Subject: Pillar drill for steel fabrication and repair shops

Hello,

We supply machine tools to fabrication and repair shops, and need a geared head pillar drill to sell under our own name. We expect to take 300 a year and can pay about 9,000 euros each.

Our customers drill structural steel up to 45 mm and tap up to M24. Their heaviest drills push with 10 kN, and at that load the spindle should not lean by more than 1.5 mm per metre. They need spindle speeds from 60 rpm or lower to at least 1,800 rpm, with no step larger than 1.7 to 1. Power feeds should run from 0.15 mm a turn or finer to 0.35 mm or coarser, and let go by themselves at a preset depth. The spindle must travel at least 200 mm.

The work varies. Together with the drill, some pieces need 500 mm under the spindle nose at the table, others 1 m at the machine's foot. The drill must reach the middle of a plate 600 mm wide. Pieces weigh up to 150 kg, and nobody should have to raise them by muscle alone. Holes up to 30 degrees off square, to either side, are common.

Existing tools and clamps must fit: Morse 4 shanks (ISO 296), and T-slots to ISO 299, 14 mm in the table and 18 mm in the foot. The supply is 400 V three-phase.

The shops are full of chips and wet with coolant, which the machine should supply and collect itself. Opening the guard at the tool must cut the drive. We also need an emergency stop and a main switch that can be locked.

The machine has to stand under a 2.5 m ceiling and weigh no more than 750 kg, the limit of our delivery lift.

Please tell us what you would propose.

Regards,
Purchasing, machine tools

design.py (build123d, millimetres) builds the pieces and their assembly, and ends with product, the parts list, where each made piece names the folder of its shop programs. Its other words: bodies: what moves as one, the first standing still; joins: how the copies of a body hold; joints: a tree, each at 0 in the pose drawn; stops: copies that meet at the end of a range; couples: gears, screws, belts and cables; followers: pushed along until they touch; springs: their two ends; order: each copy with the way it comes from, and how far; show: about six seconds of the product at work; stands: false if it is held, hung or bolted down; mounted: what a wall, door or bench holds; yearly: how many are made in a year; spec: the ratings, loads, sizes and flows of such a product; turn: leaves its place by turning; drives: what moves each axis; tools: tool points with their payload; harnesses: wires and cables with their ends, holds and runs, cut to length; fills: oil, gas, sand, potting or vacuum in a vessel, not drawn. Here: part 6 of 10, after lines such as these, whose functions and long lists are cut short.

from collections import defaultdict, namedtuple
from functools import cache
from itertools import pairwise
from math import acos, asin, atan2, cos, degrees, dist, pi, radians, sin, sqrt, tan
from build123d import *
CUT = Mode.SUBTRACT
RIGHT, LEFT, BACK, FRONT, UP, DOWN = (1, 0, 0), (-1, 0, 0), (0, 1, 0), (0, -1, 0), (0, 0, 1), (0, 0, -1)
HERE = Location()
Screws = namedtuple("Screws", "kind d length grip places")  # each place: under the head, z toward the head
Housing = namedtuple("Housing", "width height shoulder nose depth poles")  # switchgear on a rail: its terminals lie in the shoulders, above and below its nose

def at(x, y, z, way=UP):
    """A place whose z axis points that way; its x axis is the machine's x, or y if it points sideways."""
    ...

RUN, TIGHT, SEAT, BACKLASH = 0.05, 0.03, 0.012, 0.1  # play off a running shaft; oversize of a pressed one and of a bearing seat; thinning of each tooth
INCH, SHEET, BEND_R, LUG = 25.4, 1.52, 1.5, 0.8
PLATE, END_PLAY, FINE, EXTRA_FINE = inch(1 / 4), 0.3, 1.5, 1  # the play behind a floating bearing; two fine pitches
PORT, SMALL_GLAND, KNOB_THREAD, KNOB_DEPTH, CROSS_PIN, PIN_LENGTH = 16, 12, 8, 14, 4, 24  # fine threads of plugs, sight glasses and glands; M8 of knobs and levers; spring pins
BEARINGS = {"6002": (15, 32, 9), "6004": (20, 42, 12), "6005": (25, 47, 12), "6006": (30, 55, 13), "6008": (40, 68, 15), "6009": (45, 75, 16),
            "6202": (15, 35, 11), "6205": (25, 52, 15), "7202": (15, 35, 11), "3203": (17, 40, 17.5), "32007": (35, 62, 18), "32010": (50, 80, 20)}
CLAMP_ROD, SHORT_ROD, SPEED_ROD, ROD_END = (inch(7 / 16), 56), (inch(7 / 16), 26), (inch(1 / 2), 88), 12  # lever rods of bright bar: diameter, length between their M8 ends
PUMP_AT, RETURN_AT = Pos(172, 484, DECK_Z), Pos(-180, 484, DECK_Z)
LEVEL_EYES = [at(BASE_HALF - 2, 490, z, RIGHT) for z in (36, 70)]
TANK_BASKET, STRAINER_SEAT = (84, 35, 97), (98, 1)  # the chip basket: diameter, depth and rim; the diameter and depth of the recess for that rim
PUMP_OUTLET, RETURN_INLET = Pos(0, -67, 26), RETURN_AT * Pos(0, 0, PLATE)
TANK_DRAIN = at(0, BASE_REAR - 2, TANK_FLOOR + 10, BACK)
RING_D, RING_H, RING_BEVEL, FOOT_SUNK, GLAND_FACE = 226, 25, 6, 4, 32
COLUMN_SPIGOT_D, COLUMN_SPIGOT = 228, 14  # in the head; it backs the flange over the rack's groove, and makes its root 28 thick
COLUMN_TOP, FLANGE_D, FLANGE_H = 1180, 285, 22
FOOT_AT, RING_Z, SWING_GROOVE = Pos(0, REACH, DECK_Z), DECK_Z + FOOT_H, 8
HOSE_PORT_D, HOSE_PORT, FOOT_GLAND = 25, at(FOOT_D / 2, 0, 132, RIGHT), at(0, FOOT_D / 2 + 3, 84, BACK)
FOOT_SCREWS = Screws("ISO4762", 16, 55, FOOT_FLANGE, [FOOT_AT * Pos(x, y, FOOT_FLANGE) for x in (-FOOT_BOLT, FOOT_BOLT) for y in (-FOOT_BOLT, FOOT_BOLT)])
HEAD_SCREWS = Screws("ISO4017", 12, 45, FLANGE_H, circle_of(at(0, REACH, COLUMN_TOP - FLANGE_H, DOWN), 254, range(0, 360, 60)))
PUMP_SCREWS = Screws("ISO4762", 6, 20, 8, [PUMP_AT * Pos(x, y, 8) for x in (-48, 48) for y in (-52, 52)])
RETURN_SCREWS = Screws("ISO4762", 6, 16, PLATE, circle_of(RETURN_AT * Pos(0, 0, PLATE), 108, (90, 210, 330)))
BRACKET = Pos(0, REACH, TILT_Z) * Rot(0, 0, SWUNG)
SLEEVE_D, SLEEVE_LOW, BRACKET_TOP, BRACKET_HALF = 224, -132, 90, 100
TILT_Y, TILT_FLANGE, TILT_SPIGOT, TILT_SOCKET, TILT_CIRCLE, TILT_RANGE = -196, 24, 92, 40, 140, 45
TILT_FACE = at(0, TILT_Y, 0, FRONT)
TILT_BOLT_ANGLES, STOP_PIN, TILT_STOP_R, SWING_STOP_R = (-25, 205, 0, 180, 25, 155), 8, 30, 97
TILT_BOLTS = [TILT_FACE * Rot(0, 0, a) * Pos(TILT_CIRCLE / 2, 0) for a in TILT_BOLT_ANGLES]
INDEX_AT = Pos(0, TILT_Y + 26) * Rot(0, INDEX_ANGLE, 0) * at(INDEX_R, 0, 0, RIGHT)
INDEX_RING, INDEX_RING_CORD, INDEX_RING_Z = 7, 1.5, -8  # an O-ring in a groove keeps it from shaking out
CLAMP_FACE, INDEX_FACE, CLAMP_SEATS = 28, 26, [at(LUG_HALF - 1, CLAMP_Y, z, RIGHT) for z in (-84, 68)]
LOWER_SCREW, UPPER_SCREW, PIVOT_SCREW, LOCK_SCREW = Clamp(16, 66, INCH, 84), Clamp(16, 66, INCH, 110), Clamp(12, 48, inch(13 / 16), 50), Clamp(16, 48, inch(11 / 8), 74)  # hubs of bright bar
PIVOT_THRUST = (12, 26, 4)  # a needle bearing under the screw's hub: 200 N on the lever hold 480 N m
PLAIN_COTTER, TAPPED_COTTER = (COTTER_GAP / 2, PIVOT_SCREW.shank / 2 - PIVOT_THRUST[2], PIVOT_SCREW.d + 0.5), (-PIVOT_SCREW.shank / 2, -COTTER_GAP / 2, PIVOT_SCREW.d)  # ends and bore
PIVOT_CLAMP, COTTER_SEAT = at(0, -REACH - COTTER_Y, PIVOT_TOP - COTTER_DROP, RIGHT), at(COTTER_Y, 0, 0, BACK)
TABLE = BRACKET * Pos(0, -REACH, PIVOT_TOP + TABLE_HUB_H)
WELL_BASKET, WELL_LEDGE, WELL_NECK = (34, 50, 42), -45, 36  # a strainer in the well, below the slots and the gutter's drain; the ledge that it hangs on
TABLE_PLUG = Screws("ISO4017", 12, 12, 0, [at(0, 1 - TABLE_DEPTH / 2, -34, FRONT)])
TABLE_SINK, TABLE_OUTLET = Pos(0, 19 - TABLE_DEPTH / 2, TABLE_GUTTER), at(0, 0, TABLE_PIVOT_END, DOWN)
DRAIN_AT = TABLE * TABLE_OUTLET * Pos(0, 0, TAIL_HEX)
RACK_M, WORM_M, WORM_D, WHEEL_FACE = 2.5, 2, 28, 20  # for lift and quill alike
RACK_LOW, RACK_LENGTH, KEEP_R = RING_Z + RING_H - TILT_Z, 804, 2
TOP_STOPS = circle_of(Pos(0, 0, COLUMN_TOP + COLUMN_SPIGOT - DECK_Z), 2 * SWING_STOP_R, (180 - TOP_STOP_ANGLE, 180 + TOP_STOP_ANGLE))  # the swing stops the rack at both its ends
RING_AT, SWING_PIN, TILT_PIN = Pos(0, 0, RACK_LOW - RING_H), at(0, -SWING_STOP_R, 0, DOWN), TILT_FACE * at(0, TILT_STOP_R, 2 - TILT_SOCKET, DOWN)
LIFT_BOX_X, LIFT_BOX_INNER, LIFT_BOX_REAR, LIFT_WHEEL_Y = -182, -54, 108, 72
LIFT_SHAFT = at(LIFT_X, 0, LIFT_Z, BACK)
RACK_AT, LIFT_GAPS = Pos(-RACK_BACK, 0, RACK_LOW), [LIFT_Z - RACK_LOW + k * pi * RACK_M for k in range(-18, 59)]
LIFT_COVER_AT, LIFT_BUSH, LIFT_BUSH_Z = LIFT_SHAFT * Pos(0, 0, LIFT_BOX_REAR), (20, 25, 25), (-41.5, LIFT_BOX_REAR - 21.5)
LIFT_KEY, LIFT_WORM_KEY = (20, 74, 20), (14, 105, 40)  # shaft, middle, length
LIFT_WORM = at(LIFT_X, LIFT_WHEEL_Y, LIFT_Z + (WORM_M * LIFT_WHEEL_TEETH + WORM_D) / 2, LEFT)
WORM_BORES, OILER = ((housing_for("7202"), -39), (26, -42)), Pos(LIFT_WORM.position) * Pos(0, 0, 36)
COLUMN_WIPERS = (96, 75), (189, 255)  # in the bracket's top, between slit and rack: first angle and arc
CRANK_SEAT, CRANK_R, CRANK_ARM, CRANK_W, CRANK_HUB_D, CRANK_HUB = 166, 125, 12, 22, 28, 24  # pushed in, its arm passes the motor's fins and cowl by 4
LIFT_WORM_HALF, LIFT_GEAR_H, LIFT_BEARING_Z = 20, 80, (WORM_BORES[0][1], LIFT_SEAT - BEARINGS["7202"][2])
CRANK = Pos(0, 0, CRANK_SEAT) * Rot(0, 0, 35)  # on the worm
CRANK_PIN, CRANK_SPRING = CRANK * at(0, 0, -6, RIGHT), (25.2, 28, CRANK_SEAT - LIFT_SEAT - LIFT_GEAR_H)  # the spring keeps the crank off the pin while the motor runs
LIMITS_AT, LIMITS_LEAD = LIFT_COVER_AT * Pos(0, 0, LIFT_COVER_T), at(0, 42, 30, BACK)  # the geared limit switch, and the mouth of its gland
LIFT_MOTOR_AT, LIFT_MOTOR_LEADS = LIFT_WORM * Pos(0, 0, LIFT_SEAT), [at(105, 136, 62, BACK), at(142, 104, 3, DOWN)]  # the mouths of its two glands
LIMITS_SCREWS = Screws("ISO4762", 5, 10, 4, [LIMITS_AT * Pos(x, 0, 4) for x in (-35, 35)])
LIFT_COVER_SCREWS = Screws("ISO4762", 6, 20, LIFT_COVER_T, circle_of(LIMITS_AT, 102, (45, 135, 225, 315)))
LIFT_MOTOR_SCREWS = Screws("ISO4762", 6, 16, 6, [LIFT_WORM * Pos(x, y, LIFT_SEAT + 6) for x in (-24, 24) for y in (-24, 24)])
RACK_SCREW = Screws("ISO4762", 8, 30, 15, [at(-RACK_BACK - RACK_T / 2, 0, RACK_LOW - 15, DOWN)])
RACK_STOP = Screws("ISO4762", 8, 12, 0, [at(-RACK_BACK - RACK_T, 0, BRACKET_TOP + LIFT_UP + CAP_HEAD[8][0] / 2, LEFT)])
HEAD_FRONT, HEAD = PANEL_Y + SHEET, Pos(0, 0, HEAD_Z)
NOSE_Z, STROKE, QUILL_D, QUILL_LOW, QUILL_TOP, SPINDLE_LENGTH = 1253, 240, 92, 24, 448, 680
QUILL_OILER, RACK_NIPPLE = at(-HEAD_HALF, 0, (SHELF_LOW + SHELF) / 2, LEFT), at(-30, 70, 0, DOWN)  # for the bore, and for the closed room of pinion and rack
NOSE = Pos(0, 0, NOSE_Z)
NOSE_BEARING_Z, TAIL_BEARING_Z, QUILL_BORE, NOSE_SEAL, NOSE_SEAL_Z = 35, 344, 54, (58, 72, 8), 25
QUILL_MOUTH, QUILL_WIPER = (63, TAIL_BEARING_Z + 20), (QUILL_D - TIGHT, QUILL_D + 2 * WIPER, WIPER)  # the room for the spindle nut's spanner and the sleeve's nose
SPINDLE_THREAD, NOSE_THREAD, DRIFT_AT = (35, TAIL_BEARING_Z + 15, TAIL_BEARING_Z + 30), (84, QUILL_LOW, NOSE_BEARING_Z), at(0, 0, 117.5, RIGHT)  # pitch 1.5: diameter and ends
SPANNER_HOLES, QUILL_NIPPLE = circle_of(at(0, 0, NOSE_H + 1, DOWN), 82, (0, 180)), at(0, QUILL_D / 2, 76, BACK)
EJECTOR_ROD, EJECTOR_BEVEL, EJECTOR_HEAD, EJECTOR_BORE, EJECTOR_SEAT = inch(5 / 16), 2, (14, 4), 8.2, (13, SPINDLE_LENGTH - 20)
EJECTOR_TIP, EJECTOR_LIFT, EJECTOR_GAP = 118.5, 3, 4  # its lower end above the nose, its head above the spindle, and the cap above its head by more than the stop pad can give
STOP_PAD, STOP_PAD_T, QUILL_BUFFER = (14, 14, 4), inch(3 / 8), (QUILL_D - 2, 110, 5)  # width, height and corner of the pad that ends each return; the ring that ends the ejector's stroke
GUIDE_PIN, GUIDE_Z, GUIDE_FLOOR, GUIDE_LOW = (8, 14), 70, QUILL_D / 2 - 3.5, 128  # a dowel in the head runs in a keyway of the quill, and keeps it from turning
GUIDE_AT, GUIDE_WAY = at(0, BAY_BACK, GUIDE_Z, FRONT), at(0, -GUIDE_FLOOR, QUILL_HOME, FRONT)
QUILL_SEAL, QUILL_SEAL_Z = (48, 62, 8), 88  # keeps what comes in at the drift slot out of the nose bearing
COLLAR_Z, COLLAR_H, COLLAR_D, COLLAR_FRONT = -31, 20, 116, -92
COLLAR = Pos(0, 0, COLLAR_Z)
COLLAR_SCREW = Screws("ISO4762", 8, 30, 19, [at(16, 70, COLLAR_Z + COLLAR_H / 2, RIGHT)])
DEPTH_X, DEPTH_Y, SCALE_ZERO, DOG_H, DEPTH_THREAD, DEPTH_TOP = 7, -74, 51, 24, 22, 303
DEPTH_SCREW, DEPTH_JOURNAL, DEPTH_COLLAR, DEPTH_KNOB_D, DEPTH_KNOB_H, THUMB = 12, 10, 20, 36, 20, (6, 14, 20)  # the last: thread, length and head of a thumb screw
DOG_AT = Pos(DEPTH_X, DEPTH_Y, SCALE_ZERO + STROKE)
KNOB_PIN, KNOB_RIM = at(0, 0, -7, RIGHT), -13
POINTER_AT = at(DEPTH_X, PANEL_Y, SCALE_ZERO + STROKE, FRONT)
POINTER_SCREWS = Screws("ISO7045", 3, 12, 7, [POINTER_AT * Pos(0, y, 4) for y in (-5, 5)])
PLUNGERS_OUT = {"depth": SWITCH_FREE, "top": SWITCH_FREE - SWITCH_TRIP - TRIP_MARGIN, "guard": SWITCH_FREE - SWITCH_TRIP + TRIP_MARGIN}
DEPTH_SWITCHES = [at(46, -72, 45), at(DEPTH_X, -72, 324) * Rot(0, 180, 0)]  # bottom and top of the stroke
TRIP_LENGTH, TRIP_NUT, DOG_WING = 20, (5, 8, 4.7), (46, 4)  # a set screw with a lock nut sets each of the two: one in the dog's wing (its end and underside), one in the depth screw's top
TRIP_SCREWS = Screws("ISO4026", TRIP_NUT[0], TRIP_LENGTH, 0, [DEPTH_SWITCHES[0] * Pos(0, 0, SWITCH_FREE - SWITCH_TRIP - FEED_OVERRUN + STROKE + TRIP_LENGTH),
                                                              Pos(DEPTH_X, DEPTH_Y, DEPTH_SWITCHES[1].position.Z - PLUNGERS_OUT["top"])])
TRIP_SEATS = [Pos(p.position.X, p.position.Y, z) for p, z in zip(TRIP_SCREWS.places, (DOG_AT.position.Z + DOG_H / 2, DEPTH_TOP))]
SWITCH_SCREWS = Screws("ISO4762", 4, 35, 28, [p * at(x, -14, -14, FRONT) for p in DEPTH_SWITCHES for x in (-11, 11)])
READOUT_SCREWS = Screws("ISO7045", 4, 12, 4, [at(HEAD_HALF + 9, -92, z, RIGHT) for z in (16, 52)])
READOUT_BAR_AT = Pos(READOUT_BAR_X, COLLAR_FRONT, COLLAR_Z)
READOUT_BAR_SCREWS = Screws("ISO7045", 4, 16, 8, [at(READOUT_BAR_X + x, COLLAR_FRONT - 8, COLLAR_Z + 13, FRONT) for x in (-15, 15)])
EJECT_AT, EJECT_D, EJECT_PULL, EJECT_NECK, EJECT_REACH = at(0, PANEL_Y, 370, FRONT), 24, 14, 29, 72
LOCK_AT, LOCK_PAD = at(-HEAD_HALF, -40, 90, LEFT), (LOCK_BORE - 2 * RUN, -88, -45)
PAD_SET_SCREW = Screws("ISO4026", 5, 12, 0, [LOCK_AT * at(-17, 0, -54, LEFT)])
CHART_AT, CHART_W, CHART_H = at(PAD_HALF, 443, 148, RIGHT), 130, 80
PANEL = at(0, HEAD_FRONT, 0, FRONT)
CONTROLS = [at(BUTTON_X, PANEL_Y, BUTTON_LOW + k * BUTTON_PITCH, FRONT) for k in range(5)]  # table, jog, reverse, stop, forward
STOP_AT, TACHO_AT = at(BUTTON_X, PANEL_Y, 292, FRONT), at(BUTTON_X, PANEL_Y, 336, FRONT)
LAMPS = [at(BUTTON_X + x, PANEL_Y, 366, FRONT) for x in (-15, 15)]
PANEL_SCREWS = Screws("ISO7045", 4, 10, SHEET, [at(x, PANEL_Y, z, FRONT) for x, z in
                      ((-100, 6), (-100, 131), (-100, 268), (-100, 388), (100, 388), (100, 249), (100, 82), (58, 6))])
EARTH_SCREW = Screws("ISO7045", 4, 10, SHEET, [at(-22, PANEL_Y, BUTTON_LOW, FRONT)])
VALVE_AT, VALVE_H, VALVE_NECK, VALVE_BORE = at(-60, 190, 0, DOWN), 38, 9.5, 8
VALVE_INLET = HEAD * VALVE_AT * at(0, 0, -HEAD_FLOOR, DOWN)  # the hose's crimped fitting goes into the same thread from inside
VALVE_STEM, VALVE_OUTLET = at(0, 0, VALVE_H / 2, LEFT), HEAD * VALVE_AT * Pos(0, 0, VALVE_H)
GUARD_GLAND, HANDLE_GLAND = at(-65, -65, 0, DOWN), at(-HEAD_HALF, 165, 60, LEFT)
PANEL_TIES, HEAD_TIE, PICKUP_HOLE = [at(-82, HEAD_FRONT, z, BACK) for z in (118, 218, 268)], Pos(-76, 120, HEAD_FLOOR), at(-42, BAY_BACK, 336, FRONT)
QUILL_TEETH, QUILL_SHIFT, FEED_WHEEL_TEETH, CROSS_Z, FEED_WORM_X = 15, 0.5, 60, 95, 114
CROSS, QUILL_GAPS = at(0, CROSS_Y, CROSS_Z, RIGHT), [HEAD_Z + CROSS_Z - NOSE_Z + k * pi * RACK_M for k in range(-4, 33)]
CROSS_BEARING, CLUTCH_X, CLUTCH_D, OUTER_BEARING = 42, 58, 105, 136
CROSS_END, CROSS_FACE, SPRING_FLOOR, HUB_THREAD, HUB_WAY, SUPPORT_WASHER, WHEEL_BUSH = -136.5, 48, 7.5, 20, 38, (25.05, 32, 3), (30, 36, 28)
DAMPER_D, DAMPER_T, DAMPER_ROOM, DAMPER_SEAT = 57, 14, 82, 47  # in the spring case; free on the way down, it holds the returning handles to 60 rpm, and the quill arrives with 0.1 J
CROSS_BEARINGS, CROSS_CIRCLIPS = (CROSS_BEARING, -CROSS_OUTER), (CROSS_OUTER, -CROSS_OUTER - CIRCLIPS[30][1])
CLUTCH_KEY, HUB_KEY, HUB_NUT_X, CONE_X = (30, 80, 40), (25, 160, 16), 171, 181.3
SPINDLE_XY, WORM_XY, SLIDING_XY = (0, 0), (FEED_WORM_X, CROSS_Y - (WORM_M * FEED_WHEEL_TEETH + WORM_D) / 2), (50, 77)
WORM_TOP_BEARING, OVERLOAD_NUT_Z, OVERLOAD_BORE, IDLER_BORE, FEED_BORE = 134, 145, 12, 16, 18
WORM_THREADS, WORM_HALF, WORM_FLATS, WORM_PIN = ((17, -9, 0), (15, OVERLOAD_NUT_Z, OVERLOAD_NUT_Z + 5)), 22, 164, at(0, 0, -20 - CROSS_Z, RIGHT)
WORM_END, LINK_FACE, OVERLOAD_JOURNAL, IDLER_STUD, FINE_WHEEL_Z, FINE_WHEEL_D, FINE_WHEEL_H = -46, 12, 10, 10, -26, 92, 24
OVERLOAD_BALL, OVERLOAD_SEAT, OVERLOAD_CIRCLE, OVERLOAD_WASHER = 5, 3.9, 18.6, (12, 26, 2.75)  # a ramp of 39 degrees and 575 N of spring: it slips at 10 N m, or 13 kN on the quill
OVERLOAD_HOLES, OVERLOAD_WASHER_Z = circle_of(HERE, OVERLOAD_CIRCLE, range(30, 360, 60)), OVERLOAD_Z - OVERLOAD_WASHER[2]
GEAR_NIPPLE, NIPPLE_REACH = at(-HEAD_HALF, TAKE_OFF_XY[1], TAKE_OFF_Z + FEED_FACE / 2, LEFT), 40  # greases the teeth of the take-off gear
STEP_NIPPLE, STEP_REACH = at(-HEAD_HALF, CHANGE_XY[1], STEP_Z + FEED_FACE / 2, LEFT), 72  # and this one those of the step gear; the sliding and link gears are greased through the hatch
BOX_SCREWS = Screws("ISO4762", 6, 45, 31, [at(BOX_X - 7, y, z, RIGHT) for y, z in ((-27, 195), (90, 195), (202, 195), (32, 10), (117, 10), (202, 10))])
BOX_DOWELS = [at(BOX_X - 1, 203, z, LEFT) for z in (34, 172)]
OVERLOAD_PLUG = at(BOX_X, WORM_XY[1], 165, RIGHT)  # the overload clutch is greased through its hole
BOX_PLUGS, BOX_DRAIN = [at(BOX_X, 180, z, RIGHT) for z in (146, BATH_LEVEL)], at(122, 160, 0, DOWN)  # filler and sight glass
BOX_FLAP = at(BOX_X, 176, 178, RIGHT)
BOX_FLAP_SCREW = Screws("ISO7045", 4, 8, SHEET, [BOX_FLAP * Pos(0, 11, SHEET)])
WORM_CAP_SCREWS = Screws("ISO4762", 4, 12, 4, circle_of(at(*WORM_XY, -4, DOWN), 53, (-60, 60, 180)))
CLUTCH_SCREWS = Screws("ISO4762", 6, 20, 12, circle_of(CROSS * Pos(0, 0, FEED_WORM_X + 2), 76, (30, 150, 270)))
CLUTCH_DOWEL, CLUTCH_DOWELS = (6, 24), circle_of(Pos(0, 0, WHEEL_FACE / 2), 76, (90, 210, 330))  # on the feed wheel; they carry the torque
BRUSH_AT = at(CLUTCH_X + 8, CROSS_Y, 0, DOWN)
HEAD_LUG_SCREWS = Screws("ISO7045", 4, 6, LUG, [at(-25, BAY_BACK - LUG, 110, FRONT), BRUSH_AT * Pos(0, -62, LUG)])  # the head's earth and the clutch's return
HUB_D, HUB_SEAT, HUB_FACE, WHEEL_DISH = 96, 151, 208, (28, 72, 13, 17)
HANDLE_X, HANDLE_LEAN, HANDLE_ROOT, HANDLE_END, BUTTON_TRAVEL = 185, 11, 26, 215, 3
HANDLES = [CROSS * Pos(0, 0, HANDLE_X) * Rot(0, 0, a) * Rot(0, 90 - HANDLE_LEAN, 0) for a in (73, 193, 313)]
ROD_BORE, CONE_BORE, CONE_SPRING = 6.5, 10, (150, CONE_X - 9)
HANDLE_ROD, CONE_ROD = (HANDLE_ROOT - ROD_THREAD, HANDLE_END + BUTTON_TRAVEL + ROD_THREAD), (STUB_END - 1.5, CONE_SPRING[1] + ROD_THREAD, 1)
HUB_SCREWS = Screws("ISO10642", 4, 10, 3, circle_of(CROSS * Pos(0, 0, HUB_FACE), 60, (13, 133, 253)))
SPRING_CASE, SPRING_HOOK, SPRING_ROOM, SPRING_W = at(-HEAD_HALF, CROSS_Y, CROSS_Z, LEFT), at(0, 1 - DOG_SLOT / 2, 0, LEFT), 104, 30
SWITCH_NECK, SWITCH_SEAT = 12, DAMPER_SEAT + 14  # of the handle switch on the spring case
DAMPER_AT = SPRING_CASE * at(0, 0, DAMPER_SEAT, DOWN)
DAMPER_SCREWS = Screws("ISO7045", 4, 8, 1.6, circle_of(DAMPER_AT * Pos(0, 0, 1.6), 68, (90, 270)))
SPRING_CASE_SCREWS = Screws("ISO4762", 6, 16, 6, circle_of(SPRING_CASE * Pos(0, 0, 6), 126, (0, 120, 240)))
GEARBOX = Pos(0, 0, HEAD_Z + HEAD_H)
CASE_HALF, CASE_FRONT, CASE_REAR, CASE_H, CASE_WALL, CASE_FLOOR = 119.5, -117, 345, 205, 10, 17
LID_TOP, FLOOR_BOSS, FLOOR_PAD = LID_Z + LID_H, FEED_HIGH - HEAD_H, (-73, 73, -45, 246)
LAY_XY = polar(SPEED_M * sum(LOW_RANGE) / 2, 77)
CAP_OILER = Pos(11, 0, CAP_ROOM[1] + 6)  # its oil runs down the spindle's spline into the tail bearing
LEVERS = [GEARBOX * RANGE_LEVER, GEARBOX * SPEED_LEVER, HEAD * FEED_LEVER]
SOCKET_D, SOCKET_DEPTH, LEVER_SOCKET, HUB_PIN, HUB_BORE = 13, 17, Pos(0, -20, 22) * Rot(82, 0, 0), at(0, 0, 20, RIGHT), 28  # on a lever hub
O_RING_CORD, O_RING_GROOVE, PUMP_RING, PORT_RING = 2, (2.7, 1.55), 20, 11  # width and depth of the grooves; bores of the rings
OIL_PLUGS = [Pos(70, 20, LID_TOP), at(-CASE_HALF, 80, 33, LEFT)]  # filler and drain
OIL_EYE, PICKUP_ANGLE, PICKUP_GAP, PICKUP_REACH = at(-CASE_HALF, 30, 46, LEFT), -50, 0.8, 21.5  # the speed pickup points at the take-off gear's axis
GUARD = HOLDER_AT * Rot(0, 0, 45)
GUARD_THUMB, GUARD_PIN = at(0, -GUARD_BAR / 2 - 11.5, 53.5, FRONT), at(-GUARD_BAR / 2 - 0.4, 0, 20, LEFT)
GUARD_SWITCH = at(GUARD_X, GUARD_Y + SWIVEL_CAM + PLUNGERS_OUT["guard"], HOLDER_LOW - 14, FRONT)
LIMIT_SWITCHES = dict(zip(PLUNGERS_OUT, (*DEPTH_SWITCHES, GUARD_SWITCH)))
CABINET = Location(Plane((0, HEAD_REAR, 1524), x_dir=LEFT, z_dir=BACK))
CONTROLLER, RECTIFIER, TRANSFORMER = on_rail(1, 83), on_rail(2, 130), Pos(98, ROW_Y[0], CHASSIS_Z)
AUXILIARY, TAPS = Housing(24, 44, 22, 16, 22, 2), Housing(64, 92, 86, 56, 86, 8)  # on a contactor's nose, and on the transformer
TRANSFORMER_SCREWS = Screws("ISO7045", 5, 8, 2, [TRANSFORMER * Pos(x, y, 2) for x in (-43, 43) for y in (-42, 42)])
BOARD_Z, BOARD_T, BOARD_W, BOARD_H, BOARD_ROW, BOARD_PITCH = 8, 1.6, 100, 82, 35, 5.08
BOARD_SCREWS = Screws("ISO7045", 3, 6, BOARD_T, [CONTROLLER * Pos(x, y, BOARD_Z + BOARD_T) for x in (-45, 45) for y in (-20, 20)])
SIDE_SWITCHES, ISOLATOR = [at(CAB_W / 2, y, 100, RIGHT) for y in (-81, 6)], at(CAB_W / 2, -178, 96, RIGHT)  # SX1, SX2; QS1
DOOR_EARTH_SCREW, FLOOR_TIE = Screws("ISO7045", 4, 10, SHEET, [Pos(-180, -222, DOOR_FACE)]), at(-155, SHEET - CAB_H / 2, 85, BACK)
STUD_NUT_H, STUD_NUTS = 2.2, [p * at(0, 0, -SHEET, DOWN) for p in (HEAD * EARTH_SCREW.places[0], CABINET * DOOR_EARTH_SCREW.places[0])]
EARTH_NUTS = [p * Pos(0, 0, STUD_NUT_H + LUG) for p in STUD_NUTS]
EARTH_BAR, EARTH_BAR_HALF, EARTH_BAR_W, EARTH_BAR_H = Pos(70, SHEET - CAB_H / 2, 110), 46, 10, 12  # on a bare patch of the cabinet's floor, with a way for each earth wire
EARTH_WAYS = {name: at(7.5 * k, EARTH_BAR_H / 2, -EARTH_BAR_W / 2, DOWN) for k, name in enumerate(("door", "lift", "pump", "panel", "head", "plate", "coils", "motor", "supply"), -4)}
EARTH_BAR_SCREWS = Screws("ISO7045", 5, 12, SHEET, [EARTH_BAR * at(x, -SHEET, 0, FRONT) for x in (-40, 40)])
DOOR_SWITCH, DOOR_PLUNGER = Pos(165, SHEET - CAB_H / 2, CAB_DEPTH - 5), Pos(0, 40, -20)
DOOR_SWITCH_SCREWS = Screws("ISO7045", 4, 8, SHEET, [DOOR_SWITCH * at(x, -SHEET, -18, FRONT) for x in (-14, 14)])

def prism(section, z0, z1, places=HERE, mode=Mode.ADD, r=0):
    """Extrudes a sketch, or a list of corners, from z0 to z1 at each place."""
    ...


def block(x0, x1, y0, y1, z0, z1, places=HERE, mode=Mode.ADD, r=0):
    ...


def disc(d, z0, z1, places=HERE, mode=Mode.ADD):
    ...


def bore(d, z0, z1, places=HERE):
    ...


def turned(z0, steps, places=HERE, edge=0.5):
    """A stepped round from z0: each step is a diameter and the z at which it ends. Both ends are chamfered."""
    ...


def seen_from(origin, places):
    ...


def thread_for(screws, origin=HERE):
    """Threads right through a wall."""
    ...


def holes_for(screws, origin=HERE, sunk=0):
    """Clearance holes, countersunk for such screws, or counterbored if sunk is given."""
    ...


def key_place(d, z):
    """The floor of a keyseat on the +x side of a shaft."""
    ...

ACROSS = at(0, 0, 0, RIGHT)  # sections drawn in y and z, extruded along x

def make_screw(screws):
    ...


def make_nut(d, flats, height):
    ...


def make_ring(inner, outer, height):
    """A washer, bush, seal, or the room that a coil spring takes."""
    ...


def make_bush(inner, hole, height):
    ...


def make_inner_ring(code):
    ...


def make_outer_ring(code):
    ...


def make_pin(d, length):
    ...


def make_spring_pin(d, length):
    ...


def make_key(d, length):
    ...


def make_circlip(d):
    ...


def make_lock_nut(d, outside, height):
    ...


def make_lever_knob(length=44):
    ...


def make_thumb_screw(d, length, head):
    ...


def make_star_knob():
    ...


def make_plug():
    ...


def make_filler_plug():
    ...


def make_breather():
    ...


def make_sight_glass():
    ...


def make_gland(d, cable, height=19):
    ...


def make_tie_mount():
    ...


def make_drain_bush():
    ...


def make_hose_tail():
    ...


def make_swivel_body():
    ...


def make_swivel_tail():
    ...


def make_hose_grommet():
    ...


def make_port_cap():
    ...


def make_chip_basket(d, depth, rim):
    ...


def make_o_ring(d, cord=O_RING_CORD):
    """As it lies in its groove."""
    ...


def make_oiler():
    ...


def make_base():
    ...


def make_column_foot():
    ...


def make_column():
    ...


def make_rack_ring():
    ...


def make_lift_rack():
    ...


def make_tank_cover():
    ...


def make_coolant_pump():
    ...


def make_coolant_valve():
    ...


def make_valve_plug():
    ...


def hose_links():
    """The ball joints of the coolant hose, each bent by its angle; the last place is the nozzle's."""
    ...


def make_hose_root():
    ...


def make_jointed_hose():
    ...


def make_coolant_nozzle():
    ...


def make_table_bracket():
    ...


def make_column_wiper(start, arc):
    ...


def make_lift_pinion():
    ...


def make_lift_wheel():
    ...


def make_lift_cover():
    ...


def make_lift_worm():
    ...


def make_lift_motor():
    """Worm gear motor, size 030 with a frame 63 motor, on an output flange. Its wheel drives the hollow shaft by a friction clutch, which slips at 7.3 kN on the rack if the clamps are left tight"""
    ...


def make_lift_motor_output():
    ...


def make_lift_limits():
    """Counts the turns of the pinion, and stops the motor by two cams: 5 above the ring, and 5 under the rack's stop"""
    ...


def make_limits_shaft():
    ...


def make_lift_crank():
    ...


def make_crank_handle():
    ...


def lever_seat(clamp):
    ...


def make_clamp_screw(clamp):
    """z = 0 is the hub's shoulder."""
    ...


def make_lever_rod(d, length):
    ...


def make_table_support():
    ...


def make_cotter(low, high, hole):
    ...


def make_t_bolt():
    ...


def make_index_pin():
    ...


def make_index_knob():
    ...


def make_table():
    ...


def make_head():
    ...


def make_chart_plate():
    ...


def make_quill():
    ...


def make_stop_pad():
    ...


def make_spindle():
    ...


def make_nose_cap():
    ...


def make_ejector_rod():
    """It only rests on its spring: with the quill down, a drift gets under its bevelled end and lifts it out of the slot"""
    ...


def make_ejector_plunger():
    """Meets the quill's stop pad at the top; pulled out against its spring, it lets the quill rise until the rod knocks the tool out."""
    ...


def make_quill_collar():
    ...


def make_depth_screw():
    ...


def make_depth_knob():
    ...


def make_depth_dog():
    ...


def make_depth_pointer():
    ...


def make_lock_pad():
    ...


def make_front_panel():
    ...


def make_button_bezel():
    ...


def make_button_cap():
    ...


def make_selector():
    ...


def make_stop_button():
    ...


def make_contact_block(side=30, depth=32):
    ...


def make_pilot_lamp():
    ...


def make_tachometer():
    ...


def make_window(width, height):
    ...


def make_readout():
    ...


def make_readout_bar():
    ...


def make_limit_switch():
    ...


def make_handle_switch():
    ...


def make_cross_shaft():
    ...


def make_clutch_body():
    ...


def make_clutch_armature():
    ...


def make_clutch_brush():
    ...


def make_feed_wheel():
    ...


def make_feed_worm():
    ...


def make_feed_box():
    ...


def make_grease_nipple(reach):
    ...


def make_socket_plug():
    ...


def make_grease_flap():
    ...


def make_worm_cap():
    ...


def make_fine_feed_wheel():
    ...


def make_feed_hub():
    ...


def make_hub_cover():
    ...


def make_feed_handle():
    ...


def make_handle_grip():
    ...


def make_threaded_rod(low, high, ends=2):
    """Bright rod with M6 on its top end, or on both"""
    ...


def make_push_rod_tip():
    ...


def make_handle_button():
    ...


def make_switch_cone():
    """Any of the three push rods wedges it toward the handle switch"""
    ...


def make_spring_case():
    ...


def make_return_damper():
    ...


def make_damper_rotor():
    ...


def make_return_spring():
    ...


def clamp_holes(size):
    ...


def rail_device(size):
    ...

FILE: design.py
def make_earth_bar():
    heads = [at(p.position.X, EARTH_BAR_H, 0, BACK) for p in EARTH_WAYS.values()]
    with BuildPart() as part:
        block(-EARTH_BAR_HALF, EARTH_BAR_HALF, 0, EARTH_BAR_H, -EARTH_BAR_W / 2, EARTH_BAR_W / 2)
        disc(6, 0, 3, heads)
        block(-3, 3, -0.5, 0.5, 1.5, 3, heads, CUT)
        bore(4.5, -EARTH_BAR_W, 0, EARTH_WAYS.values())
        thread_for(EARTH_BAR_SCREWS, EARTH_BAR)
    return part.part


def make_transformer():
    with BuildPart() as part:
        block(-50, 50, -50, 50, 0, 2, r=4)
        block(-48, 48, -28, 28, 2, 84, r=2)
        block(-32, 32, -42, 42, 14, 66, r=8)
        block(-34, 34, -19, 19, 84, 84.5, r=3)  # rating plate
        holes_for(TRANSFORMER_SCREWS, TRANSFORMER)
    return part.part


def make_transformer_terminals():
    with BuildPart() as part:
        block(-TAPS.width / 2, TAPS.width / 2, TAPS.nose / 2, TAPS.height / 2, 66, TAPS.depth)
        clamp_holes(TAPS)
    return part.part


def make_controller_base():
    with BuildPart() as part:
        rail_device(Housing(106, 88, 2, 86, 3, 0))
        disc(8, 3, BOARD_Z, [Pos(p.position.X, p.position.Y) for p in seen_from(CONTROLLER, BOARD_SCREWS.places)])
        block(-48, 48, BOARD_H / 2 - 2, BOARD_H / 2 + 1, 2, BOARD_Z, [HERE, Rot(0, 0, 180)])  # ledges under the terminals
        bore(3, -8, 0, seen_from(CONTROLLER, BOARD_SCREWS.places))
    return part.part


def make_controller_board():
    with BuildPart() as part:
        block(-BOARD_W / 2, BOARD_W / 2, -BOARD_H / 2, BOARD_H / 2, 0, BOARD_T)
        bore(3.2, -BOARD_T, 0, seen_from(CONTROLLER * Pos(0, 0, BOARD_Z), BOARD_SCREWS.places))
    return part.part


def make_controller_cover():
    def section(wall):
        half = [(45.5 - wall, 0), (45.5 - wall, 34 - wall), (29 - wall, 34 - wall), (29 - wall, 58 - wall)]
        return half + [(-u, v) for u, v in half[::-1]]

    with BuildPart() as part:
        prism(section(0), -54.5, 54.5, ACROSS)
        prism(section(1.5), -53, 53, ACROSS, CUT)
        block(-48, 48, 32, 46, BOARD_Z + BOARD_T, 34, [HERE, Rot(0, 0, 180)], CUT)
        block(41, 52, -24, 20, 57.4, 58, mode=CUT)  # the lamps' field, and the seams of two flaps
        for seam in ((-54.5, -24, -9.3, -8.7), (-24.3, -23.7, -29, -9), (39.2, 39.8, -29, 29)):
            block(*seam, 57.4, 58, mode=CUT)
    return part.part


def make_isolator():
    with BuildPart() as part:
        turned(-14, [(22, 1)])
        block(-32, 32, -32, 32, 0, 5, r=4)
        turned(4, [(58, 20)], edge=2)
        bore(12, 10, 20)
    return part.part


def make_isolator_handle():
    with BuildPart() as part:
        disc(12 - 2 * RUN, 10, 21)
        block(-5, 5, -26, 26, 20.1, 38, r=4)
    return part.part


def make_door_switch():
    with BuildPart() as part:
        block(-22, 22, 0, 50, -29, 0, r=2)
        bore(9.1, -3, 20, DOOR_PLUNGER)
        bore(4, -10, 0, seen_from(DOOR_SWITCH, DOOR_SWITCH_SCREWS.places))
    return part.part


# ================================================================ assembly
def copies(piece, places, frame=HERE):
    return [frame * place * piece for place in places]


def pinned(places, length=PIN_LENGTH):
    return copies(make_spring_pin(CROSS_PIN, length), [p * Pos(0, 0, -length / 2) for p in places])


def keyed(d, z, length):
    return key_place(d, z) * make_key(d, length)


def screwed(screws, frame=HERE):
    return copies(make_screw(screws), screws.places, frame)


WORM_ENDS = [BRACKET * LIFT_WORM * Pos(0, 0, CRANK_SEAT + CRANK_HUB), HEAD * at(*WORM_XY, WORM_END, DOWN)]
END_SCREWS = Screws("ISO4762", 6, 10, 1.6, [p * Pos(0, 0, 1.6) for p in WORM_ENDS])

CLAMP_SCREWS = [BRACKET * CLAMP_SEATS[0] * Rot(0, 0, 90), BRACKET * CLAMP_SEATS[1] * Rot(0, 0, -90),
                BRACKET * PIVOT_CLAMP * Pos(0, 0, PIVOT_SCREW.shank / 2) * Rot(0, 0, -100), HEAD * LOCK_AT * Pos(0, 0, 3.2) * Rot(0, 0, 125)]
CLAMP_LEVERS = [p * lever_seat(clamp) for p, clamp in zip(CLAMP_SCREWS, (LOWER_SCREW, UPPER_SCREW, PIVOT_SCREW, LOCK_SCREW))]
TILT_NUTS = [BRACKET * p * Pos(0, 0, TILT_FLANGE + 2.5) for p in TILT_BOLTS]
SELECTORS, STOP_BUTTON = [HEAD * CONTROLS[0], *(CABINET * p for p in SIDE_SWITCHES)], HEAD * STOP_AT * Pos(0, 0, 1)
ROD_SEATS, RODS = [*CLAMP_LEVERS, *(p * LEVER_SOCKET for p in LEVERS)], (CLAMP_ROD, CLAMP_ROD, SHORT_ROD, CLAMP_ROD, SPEED_ROD, SPEED_ROD, SHORT_ROD)

if __name__ == "__main__":
    assembly = Compound(children=[
        # base, column and coolant
        HERE * make_base(),  # Base-1
        FOOT_AT * make_port_cap(),  # Port cap-1
        FOOT_AT * make_column_foot(),  # Column foot-1
        FOOT_AT * make_column(),  # Column-1
        FOOT_AT * FOOT_GLAND * make_gland(16, 6.4),  # Foot gland-1
        *screwed(FOOT_SCREWS),  # Foot screw
        *screwed(HEAD_SCREWS),  # Head screw
        FOOT_AT * HOSE_PORT * make_hose_grommet(),  # Hose grommet-1
        RETURN_AT * make_chip_basket(*TANK_BASKET),  # Chip basket-1
        RETURN_AT * make_tank_cover(),  # Tank cover-1
        *screwed(RETURN_SCREWS),  # Tank cover screw
        PUMP_AT * make_coolant_pump(),  # Coolant pump-1
        *screwed(PUMP_SCREWS),  # Pump screw
        *copies(make_hose_tail(), [PUMP_AT * PUMP_OUTLET, RETURN_INLET, VALVE_INLET]),  # Hose tail
        *copies(make_sight_glass(), [*LEVEL_EYES, GEARBOX * OIL_EYE, HEAD * BOX_PLUGS[1]]),  # Sight glass
        HEAD * VALVE_AT * make_coolant_valve(),  # Coolant valve-1
        HEAD * VALVE_AT * VALVE_STEM * make_valve_plug(),  # Valve plug-1
        VALVE_OUTLET * make_hose_root(),  # Hose root-1
        VALVE_OUTLET * make_jointed_hose(),  # Jointed hose-1
        VALVE_OUTLET * hose_links()[-1] * make_coolant_nozzle(),  # Coolant nozzle-1
        # bracket, lift and table
        BRACKET * RING_AT * make_rack_ring(),  # Rack ring-1
        BRACKET * Pos(0, -SWING_STOP_R, RACK_LOW - RING_H - 7) * make_spring_pin(STOP_PIN, 20),  # Swing stop pin-1
        *copies(make_spring_pin(STOP_PIN, 20), [FOOT_AT * p * Pos(0, 0, -FLANGE_H - COLUMN_SPIGOT) for p in TOP_STOPS]),  # Top stop pin
        BRACKET * RACK_AT * make_lift_rack(),  # Lift rack-1
        *screwed(RACK_SCREW, BRACKET),  # Rack screw
        *screwed(RACK_STOP, BRACKET),  # Rack stop
        BRACKET * make_table_bracket(),  # Table bracket-1
        BRACKET * Pos(0, 0, BRACKET_TOP) * make_column_wiper(*COLUMN_WIPERS[0]),  # Short wiper-1
        BRACKET * Pos(0, 0, BRACKET_TOP) * make_column_wiper(*COLUMN_WIPERS[1]),  # Long wiper-1
        BRACKET * LIFT_SHAFT * make_lift_pinion(),  # Lift pinion-1
        BRACKET * LIFT_SHAFT * Pos(0, 0, LIFT_WHEEL_Y) * make_lift_wheel(),  # Lift wheel-1
        BRACKET * LIFT_SHAFT * keyed(*LIFT_KEY),  # Lift wheel key-1
        BRACKET * LIFT_COVER_AT * make_lift_cover(),  # Lift cover-1
        *copies(make_bush(*LIFT_BUSH), [BRACKET * LIFT_SHAFT * Pos(0, 0, z) for z in LIFT_BUSH_Z]),  # Lift bush
        *screwed(LIFT_COVER_SCREWS, BRACKET),  # Lift cover screw
        BRACKET * LIMITS_AT * make_lift_limits(),  # Lift limits-1
        BRACKET * LIMITS_AT * make_limits_shaft(),  # Limits shaft-1
        *screwed(LIMITS_SCREWS, BRACKET),  # Limits screw
        BRACKET * LIFT_WORM * make_lift_worm(),  # Lift worm-1
        BRACKET * LIFT_WORM * keyed(*LIFT_WORM_KEY),  # Lift worm key-1
        *copies(make_inner_ring("7202"), [BRACKET * LIFT_WORM * Pos(0, 0, z) for z in LIFT_BEARING_Z]),  # Worm bearing inner
        *copies(make_outer_ring("7202"), [BRACKET * LIFT_WORM * Pos(0, 0, z) for z in LIFT_BEARING_Z]),  # Worm bearing outer
        BRACKET * LIFT_MOTOR_AT * make_lift_motor(),  # Lift motor-1
        BRACKET * LIFT_MOTOR_AT * make_lift_motor_output(),  # Lift motor output-1
        BRACKET * LIFT_MOTOR_AT * Pos(0, 0, LIFT_GEAR_H) * make_circlip(LIFT_WORM_KEY[0]),  # Lift circlip-1
        *screwed(LIFT_MOTOR_SCREWS, BRACKET),  # Lift motor screw
        *copies(make_oiler(), [BRACKET * OILER, NOSE * QUILL_NIPPLE * Pos(0, 0, -1), GEARBOX * Pos(0, 0, LID_TOP) * CAP_OILER, HEAD * QUILL_OILER]),  # Oil nipple
        BRACKET * LIFT_MOTOR_AT * Pos(0, 0, LIFT_GEAR_H) * make_ring(*CRANK_SPRING),  # Crank spring-1
        BRACKET * LIFT_WORM * CRANK * make_lift_crank(),  # Lift crank-1
        BRACKET * LIFT_WORM * CRANK * Pos(0, CRANK_R, CRANK_HUB) * make_crank_handle(),  # Crank handle-1
        *pinned([BRACKET * LIFT_WORM * CRANK_PIN, HEAD * Pos(*WORM_XY, CROSS_Z) * WORM_PIN]),  # Dog pin
        *copies(make_ring(6.4, 18, 1.6), WORM_ENDS),  # End washer
        *screwed(END_SCREWS),  # End screw
        CLAMP_SCREWS[0] * make_clamp_screw(LOWER_SCREW),  # Lower clamp screw-1
        CLAMP_SCREWS[1] * make_clamp_screw(UPPER_SCREW),  # Upper clamp screw-1
        CLAMP_SCREWS[2] * make_clamp_screw(PIVOT_SCREW),  # Pivot clamp screw-1
        BRACKET * PIVOT_CLAMP * make_cotter(*PLAIN_COTTER),  # Plain cotter-1
        BRACKET * PIVOT_CLAMP * make_cotter(*TAPPED_COTTER),  # Tapped cotter-1
        BRACKET * PIVOT_CLAMP * Pos(0, 0, PLAIN_COTTER[1]) * make_ring(*PIVOT_THRUST),  # Clamp bearing-1
        CLAMP_SCREWS[3] * make_clamp_screw(LOCK_SCREW),  # Quill lock screw-1
        *copies(make_lever_rod(*CLAMP_ROD), [CLAMP_LEVERS[k] for k in (0, 1, 3)]),  # Clamp lever
        *copies(make_lever_rod(*SHORT_ROD), [CLAMP_LEVERS[2], LEVERS[2] * LEVER_SOCKET]),  # Short lever
        *copies(make_lever_rod(*SPEED_ROD), [p * LEVER_SOCKET for p in LEVERS[:2]]),  # Speed lever
        *copies(make_lever_knob(), [p * Pos(0, 0, length) for p, (_, length) in zip(ROD_SEATS, RODS)]),  # Lever knob
        BRACKET * make_table_support(),  # Table support-1
        BRACKET * TILT_FACE * Pos(0, TILT_STOP_R, -45) * make_spring_pin(STOP_PIN, 20),  # Tilt stop pin-1
        *copies(make_t_bolt(), [BRACKET * p for p in TILT_BOLTS]),  # Tilt bolt
        *copies(make_ring(13, 24, 2.5), [BRACKET * p * Pos(0, 0, TILT_FLANGE) for p in TILT_BOLTS]),  # Tilt washer
        *copies(make_nut(12, 18, 10.8), TILT_NUTS),  # Tilt nut
        BRACKET * INDEX_AT * make_index_pin(),  # Index pin-1
        BRACKET * INDEX_AT * Pos(0, 0, INDEX_RING_Z - O_RING_GROOVE[1] / 2) * make_o_ring(INDEX_RING, INDEX_RING_CORD),  # Index O-ring-1
        BRACKET * INDEX_AT * make_index_knob(),  # Index knob-1
        TABLE * make_table(),  # Table-1
        *screwed(TABLE_PLUG, TABLE),  # Table plug
        TABLE * Pos(0, 0, WELL_LEDGE + STRAINER_SEAT[1]) * make_chip_basket(*WELL_BASKET),  # Table strainer-1
        TABLE * TABLE_OUTLET * make_drain_bush(),  # Drain bush-1
        DRAIN_AT * make_swivel_body(),  # Hose swivel-1
        DRAIN_AT * make_swivel_tail(),  # Swivel tail-1
        # head, quill and depth stop
        HEAD * make_head(),  # Head-1
        HEAD * make_ring(*QUILL_WIPER),  # Quill wiper-1
        NOSE * make_quill(),  # Quill-1
        NOSE * GUIDE_WAY * Pos(0, 0, -STOP_PAD_T) * make_stop_pad(),  # Stop pad-1
        HEAD * at(0, -GUIDE_FLOOR - END_PLAY, GUIDE_Z, FRONT) * make_pin(*GUIDE_PIN),  # Quill guide pin-1
        NOSE * Pos(0, 0, QUILL_SEAL_Z) * make_ring(*QUILL_SEAL),  # Quill seal-1
        NOSE * make_spindle(),  # Spindle-1
        NOSE * Pos(0, 0, NOSE_BEARING_Z) * make_inner_ring("32010"),  # Nose bearing inner-1
        NOSE * Pos(0, 0, NOSE_BEARING_Z) * make_outer_ring("32010"),  # Nose bearing outer-1
        NOSE * Pos(0, 0, TAIL_BEARING_Z) * make_inner_ring("32007"),  # Tail bearing inner-1
        NOSE * Pos(0, 0, TAIL_BEARING_Z) * make_outer_ring("32007"),  # Tail bearing outer-1
        NOSE * Pos(0, 0, TAIL_BEARING_Z + BEARINGS["32007"][2]) * make_lock_nut(SPINDLE_THREAD[0], 50, 9),  # Spindle nut-1
        NOSE * make_nose_cap(),  # Nose cap-1
        NOSE * Pos(0, 0, NOSE_SEAL_Z) * make_ring(*NOSE_SEAL),  # Nose seal-1
        NOSE * Pos(0, 0, SPINDLE_LENGTH) * make_ejector_rod(),  # Ejector rod-1
        NOSE * Pos(0, 0, EJECTOR_SEAT[1]) * make_ring(9, 12, SPINDLE_LENGTH + EJECTOR_LIFT - EJECTOR_SEAT[1]),  # Ejector spring-1
        HEAD * EJECT_AT * make_ejector_plunger(),  # Ejector plunger-1
        HEAD * EJECT_AT * Pos(0, 0, -EJECT_NECK) * make_ring(11.4, 13, EJECT_NECK - SHEET),  # Plunger spring-1
        HEAD * EJECT_AT * make_star_knob(),  # Ejector knob-1
        HEAD * COLLAR * make_quill_collar(),  # Quill collar-1
        *screwed(COLLAR_SCREW, HEAD),  # Collar screw
        HEAD * COLLAR * Pos(0, 0, COLLAR_H) * make_ring(*QUILL_BUFFER),  # Quill buffer-1
        HEAD * LOCK_AT * make_lock_pad(),  # Lock pad-1
        *screwed(PAD_SET_SCREW, HEAD),  # Pad set screw
        HEAD * CHART_AT * make_chart_plate(),  # Chart plate-1
        HEAD * Pos(DEPTH_X, DEPTH_Y) * make_depth_screw(),  # Depth screw-1
        HEAD * Pos(DEPTH_X, DEPTH_Y, COLLAR_Z) * make_depth_knob(),  # Depth knob-1
        *pinned([HEAD * Pos(DEPTH_X, DEPTH_Y, COLLAR_Z) * KNOB_PIN]),  # Depth knob pin
        HEAD * DOG_AT * make_depth_dog(),  # Depth dog-1
        HEAD * POINTER_AT * make_depth_pointer(),  # Depth pointer-1
        *screwed(POINTER_SCREWS, HEAD),  # Pointer screw
        *screwed(TRIP_SCREWS, HEAD),  # Trip screw
        *copies(make_nut(*TRIP_NUT), TRIP_SEATS, HEAD),  # Trip nut
        *copies(make_thumb_screw(*THUMB), [HEAD * at(DEPTH_X, DEPTH_Y - (DEPTH_JOURNAL - RUN) / 2 - THUMB[1], COLLAR_Z + COLLAR_H / 2, FRONT),
                                           HEAD * GUARD * GUARD_THUMB * Pos(0, 0, 2.5)]),  # Thumb screw
        *copies(make_limit_switch(), [HEAD * p for p in (*DEPTH_SWITCHES, GUARD_SWITCH)]),  # Limit switch
        *copies(make_pin(7, 14), [HEAD * LIMIT_SWITCHES[name] * Pos(0, 0, out - 14) for name, out in PLUNGERS_OUT.items()]),  # Switch plunger
        *screwed(SWITCH_SCREWS, HEAD),  # Switch screw
        HEAD * make_readout(),  # Readout-1
        *screwed(READOUT_SCREWS, HEAD),  # Readout screw
        HEAD * PANEL * Pos(89, 47, 17) * make_window(34, 18),  # Readout window-1
        HEAD * READOUT_BAR_AT * make_readout_bar(),  # Readout bar-1
        *screwed(READOUT_BAR_SCREWS, HEAD),  # Readout bar screw
        # front panel
        HEAD * PANEL * make_front_panel(),  # Front panel-1
        *screwed(PANEL_SCREWS, HEAD),  # Panel screw
        *screwed(EARTH_SCREW, HEAD),  # Panel earth screw
        *copies(make_nut(4, 7, STUD_NUT_H), STUD_NUTS),  # Stud nut
        *copies(make_nut(4, 7, 3.2), EARTH_NUTS),  # Earth nut
        *screwed(HEAD_LUG_SCREWS, HEAD),  # Head lug screw
        *copies(make_tie_mount(), [*(HEAD * p for p in (*PANEL_TIES, HEAD_TIE)), CABINET * FLOOR_TIE]),  # Tie mount
        HEAD * HANDLE_GLAND * make_gland(12, 4.8),  # Handle gland-1
        *copies(make_button_bezel(), [HEAD * p for p in CONTROLS[1:]]),  # Button bezel
        HEAD * CONTROLS[1] * make_button_cap(),  # Black cap-1
        *copies(make_button_cap(), [HEAD * p for p in CONTROLS[2::2]]),  # Green cap
        HEAD * CONTROLS[3] * make_button_cap(),  # Red cap-1
        SELECTORS[0] * make_button_bezel(),  # Lift selector bezel-1
        SELECTORS[0] * make_selector(),  # Lift selector-1
        *copies(make_button_bezel(), SELECTORS[1:]),  # Selector bezel
        *copies(make_selector(), SELECTORS[1:]),  # Selector
        STOP_BUTTON * make_button_bezel(),  # Stop bezel-1
        STOP_BUTTON * make_stop_button(),  # Stop button-1
        HEAD * STOP_AT * make_ring(22.3, 50, 1),  # Stop collar-1
        *copies(make_contact_block(), [*(HEAD * p for p in (*CONTROLS, STOP_AT)), CABINET * SIDE_SWITCHES[1]]),  # Contact block
        *copies(make_pilot_lamp(), [HEAD * p for p in LAMPS]),  # Pilot lamp
        *copies(make_nut(16, 19, 4), [HEAD * p * at(0, 0, -SHEET, DOWN) for p in LAMPS]),  # Lamp nut
        HEAD * TACHO_AT * make_tachometer(),  # Tachometer-1
        HEAD * TACHO_AT * Pos(0, -1, 2) * make_window(38, 16),  # Tachometer window-1
        # hand feed
        HEAD * CROSS * make_cross_shaft(),  # Cross shaft-1
        *copies(make_inner_ring("6006"), [HEAD * CROSS * Pos(0, 0, x) for x in CROSS_BEARINGS]),  # Cross bearing inner
        *copies(make_outer_ring("6006"), [HEAD * CROSS * Pos(0, 0, x) for x in CROSS_BEARINGS]),  # Cross bearing outer
        *copies(make_circlip(30), [HEAD * CROSS * Pos(0, 0, x) for x in CROSS_CIRCLIPS]),  # Cross circlip
        HEAD * CROSS * keyed(*CLUTCH_KEY),  # Clutch key-1
        HEAD * CROSS * Pos(0, 0, CLUTCH_X) * make_clutch_body(),  # Clutch body-1
        HEAD * CROSS * Pos(0, 0, CLUTCH_X) * make_clutch_armature(),  # Clutch armature-1
        *screwed(CLUTCH_SCREWS, HEAD),  # Clutch screw
        *copies(make_pin(*CLUTCH_DOWEL), [HEAD * CROSS * p * Pos(0, 0, FEED_WORM_X - WHEEL_FACE - 10) for p in CLUTCH_DOWELS]),  # Clutch dowel
        HEAD * BRUSH_AT * make_clutch_brush(),  # Clutch brush-1
        HEAD * CROSS * Pos(0, 0, FEED_WORM_X) * make_feed_wheel(),  # Feed wheel-1
        HEAD * CROSS * Pos(0, 0, FEED_WORM_X - 9.5) * make_bush(*WHEEL_BUSH),  # Feed wheel bush-1
        HEAD * CROSS * Pos(0, 0, OUTER_BEARING) * make_inner_ring("6005"),  # Hub bearing inner-1
        HEAD * CROSS * Pos(0, 0, OUTER_BEARING) * make_outer_ring("6005"),  # Hub bearing outer-1
        *copies(make_ring(*SUPPORT_WASHER), [*(HEAD * CROSS * Pos(0, 0, x - SUPPORT_WASHER[2]) for x in (OUTER_BEARING, HUB_SEAT)), GEARBOX * Pos(*LAY_XY, CASE_FLOOR)]),  # Support washer
        HEAD * CROSS * keyed(*HUB_KEY),  # Hub key-1
        HEAD * CROSS * make_feed_hub(),  # Feed hub-1
        HEAD * CROSS * Pos(0, 0, HUB_NUT_X) * make_lock_nut(HUB_THREAD, 32, 6),  # Hub nut-1
        HEAD * CROSS * Pos(0, 0, HUB_FACE) * make_hub_cover(),  # Hub cover-1
        *screwed(HUB_SCREWS, HEAD),  # Hub screw
        *copies(make_feed_handle(), [HEAD * p for p in HANDLES]),  # Feed handle

        *copies(make_handle_grip(), [HEAD * p * Pos(0, 0, HANDLE_END) for p in HANDLES]),  # Handle grip
        *copies(make_threaded_rod(*HANDLE_ROD), [HEAD * p for p in HANDLES]),  # Push rod
        *copies(make_push_rod_tip(), [HEAD * p for p in HANDLES]),  # Push rod tip
        *copies(make_handle_button(), [HEAD * p * Pos(0, 0, HANDLE_END + BUTTON_TRAVEL) for p in HANDLES]),  # Handle button
        HEAD * CROSS * make_threaded_rod(*CONE_ROD),  # Cone rod-1
        HEAD * CROSS * make_switch_cone(),  # Switch cone-1
        HEAD * CROSS * Pos(0, 0, CONE_SPRING[0]) * make_ring(7.4, 9, CONE_SPRING[1] - CONE_SPRING[0]),  # Cone spring-1
        HEAD * SPRING_CASE * Pos(0, 0, 1) * make_return_spring(),  # Return spring-1
        HEAD * SPRING_CASE * make_spring_case(),  # Spring case-1
        *screwed(SPRING_CASE_SCREWS, HEAD),  # Spring case screw
        HEAD * DAMPER_AT * make_return_damper(),  # Return damper-1
        HEAD * DAMPER_AT * make_damper_rotor(),  # Damper rotor-1
        *screwed(DAMPER_SCREWS, HEAD),  # Damper screw
        HEAD * SPRING_CASE * Pos(0, 0, SWITCH_SEAT) * make_handle_switch(),  # Handle switch-1
        HEAD * SPRING_CASE * Pos(0, 0, DAMPER_SEAT + 1) * make_pin(7, 14),  # Handle switch plunger-1
        # power feed
        HEAD * make_feed_box(),  # Feed box-1
        *screwed(BOX_SCREWS, HEAD),  # Feed box screw
        *copies(make_pin(6, 45), [HEAD * p for p in BOX_DOWELS]),  # Feed box dowel
        *copies(make_plug(), [TANK_DRAIN, GEARBOX * OIL_PLUGS[1]]),  # Plug
        HEAD * BOX_PLUGS[0] * make_filler_plug(),  # Filler plug-1
        GEARBOX * OIL_PLUGS[0] * make_breather(),  # Breather-1
        HEAD * BOX_FLAP * make_grease_flap(),  # Grease flap-1
        *screwed(BOX_FLAP_SCREW, HEAD),  # Flap screw
        *copies(make_socket_plug(), [OVERLOAD_PLUG, BOX_DRAIN], HEAD),  # Socket plug
        *copies(make_grease_nipple(NIPPLE_REACH), [GEAR_NIPPLE, RACK_NIPPLE], HEAD),  # Grease nipple
        HEAD * STEP_NIPPLE * make_grease_nipple(STEP_REACH),  # Long grease nipple-1
        HEAD * Pos(*WORM_XY, CROSS_Z) * make_feed_worm(),  # Feed worm-1
        HEAD * Pos(*WORM_XY) * make_inner_ring("3203"),  # Thrust bearing inner-1
        HEAD * Pos(*WORM_XY, WORM_TOP_BEARING) * make_inner_ring("6202"),  # Floating bearing inner-1
        HEAD * Pos(*WORM_XY) * make_outer_ring("3203"),  # Thrust bearing outer-1
        HEAD * Pos(*WORM_XY, WORM_TOP_BEARING) * make_outer_ring("6202"),  # Floating bearing outer-1
        HEAD * at(*WORM_XY, 0, DOWN) * make_lock_nut(17, 28, 5),  # Worm nut-1
        HEAD * at(*WORM_XY, 0, DOWN) * make_worm_cap(),  # Worm cap-1
        *screwed(WORM_CAP_SCREWS, HEAD),  # Worm cap screw
        HEAD * at(*WORM_XY, FINE_WHEEL_Z, DOWN) * make_fine_feed_wheel(),  # Fine feed wheel-1
        HEAD * Pos(*WORM_XY, OVERLOAD_NUT_Z) * make_lock_nut(15, 25, 5),  # Overload nut-1
        HEAD * Pos(*WORM_XY, OVERLOAD_NUT_Z + 5) * make_ring(12.2, 25, OVERLOAD_WASHER_Z - OVERLOAD_NUT_Z - 5),  # Overload spring-1
        HEAD * Pos(*WORM_XY, OVERLOAD_WASHER_Z) * make_ring(*OVERLOAD_WASHER),  # Overload washer-1
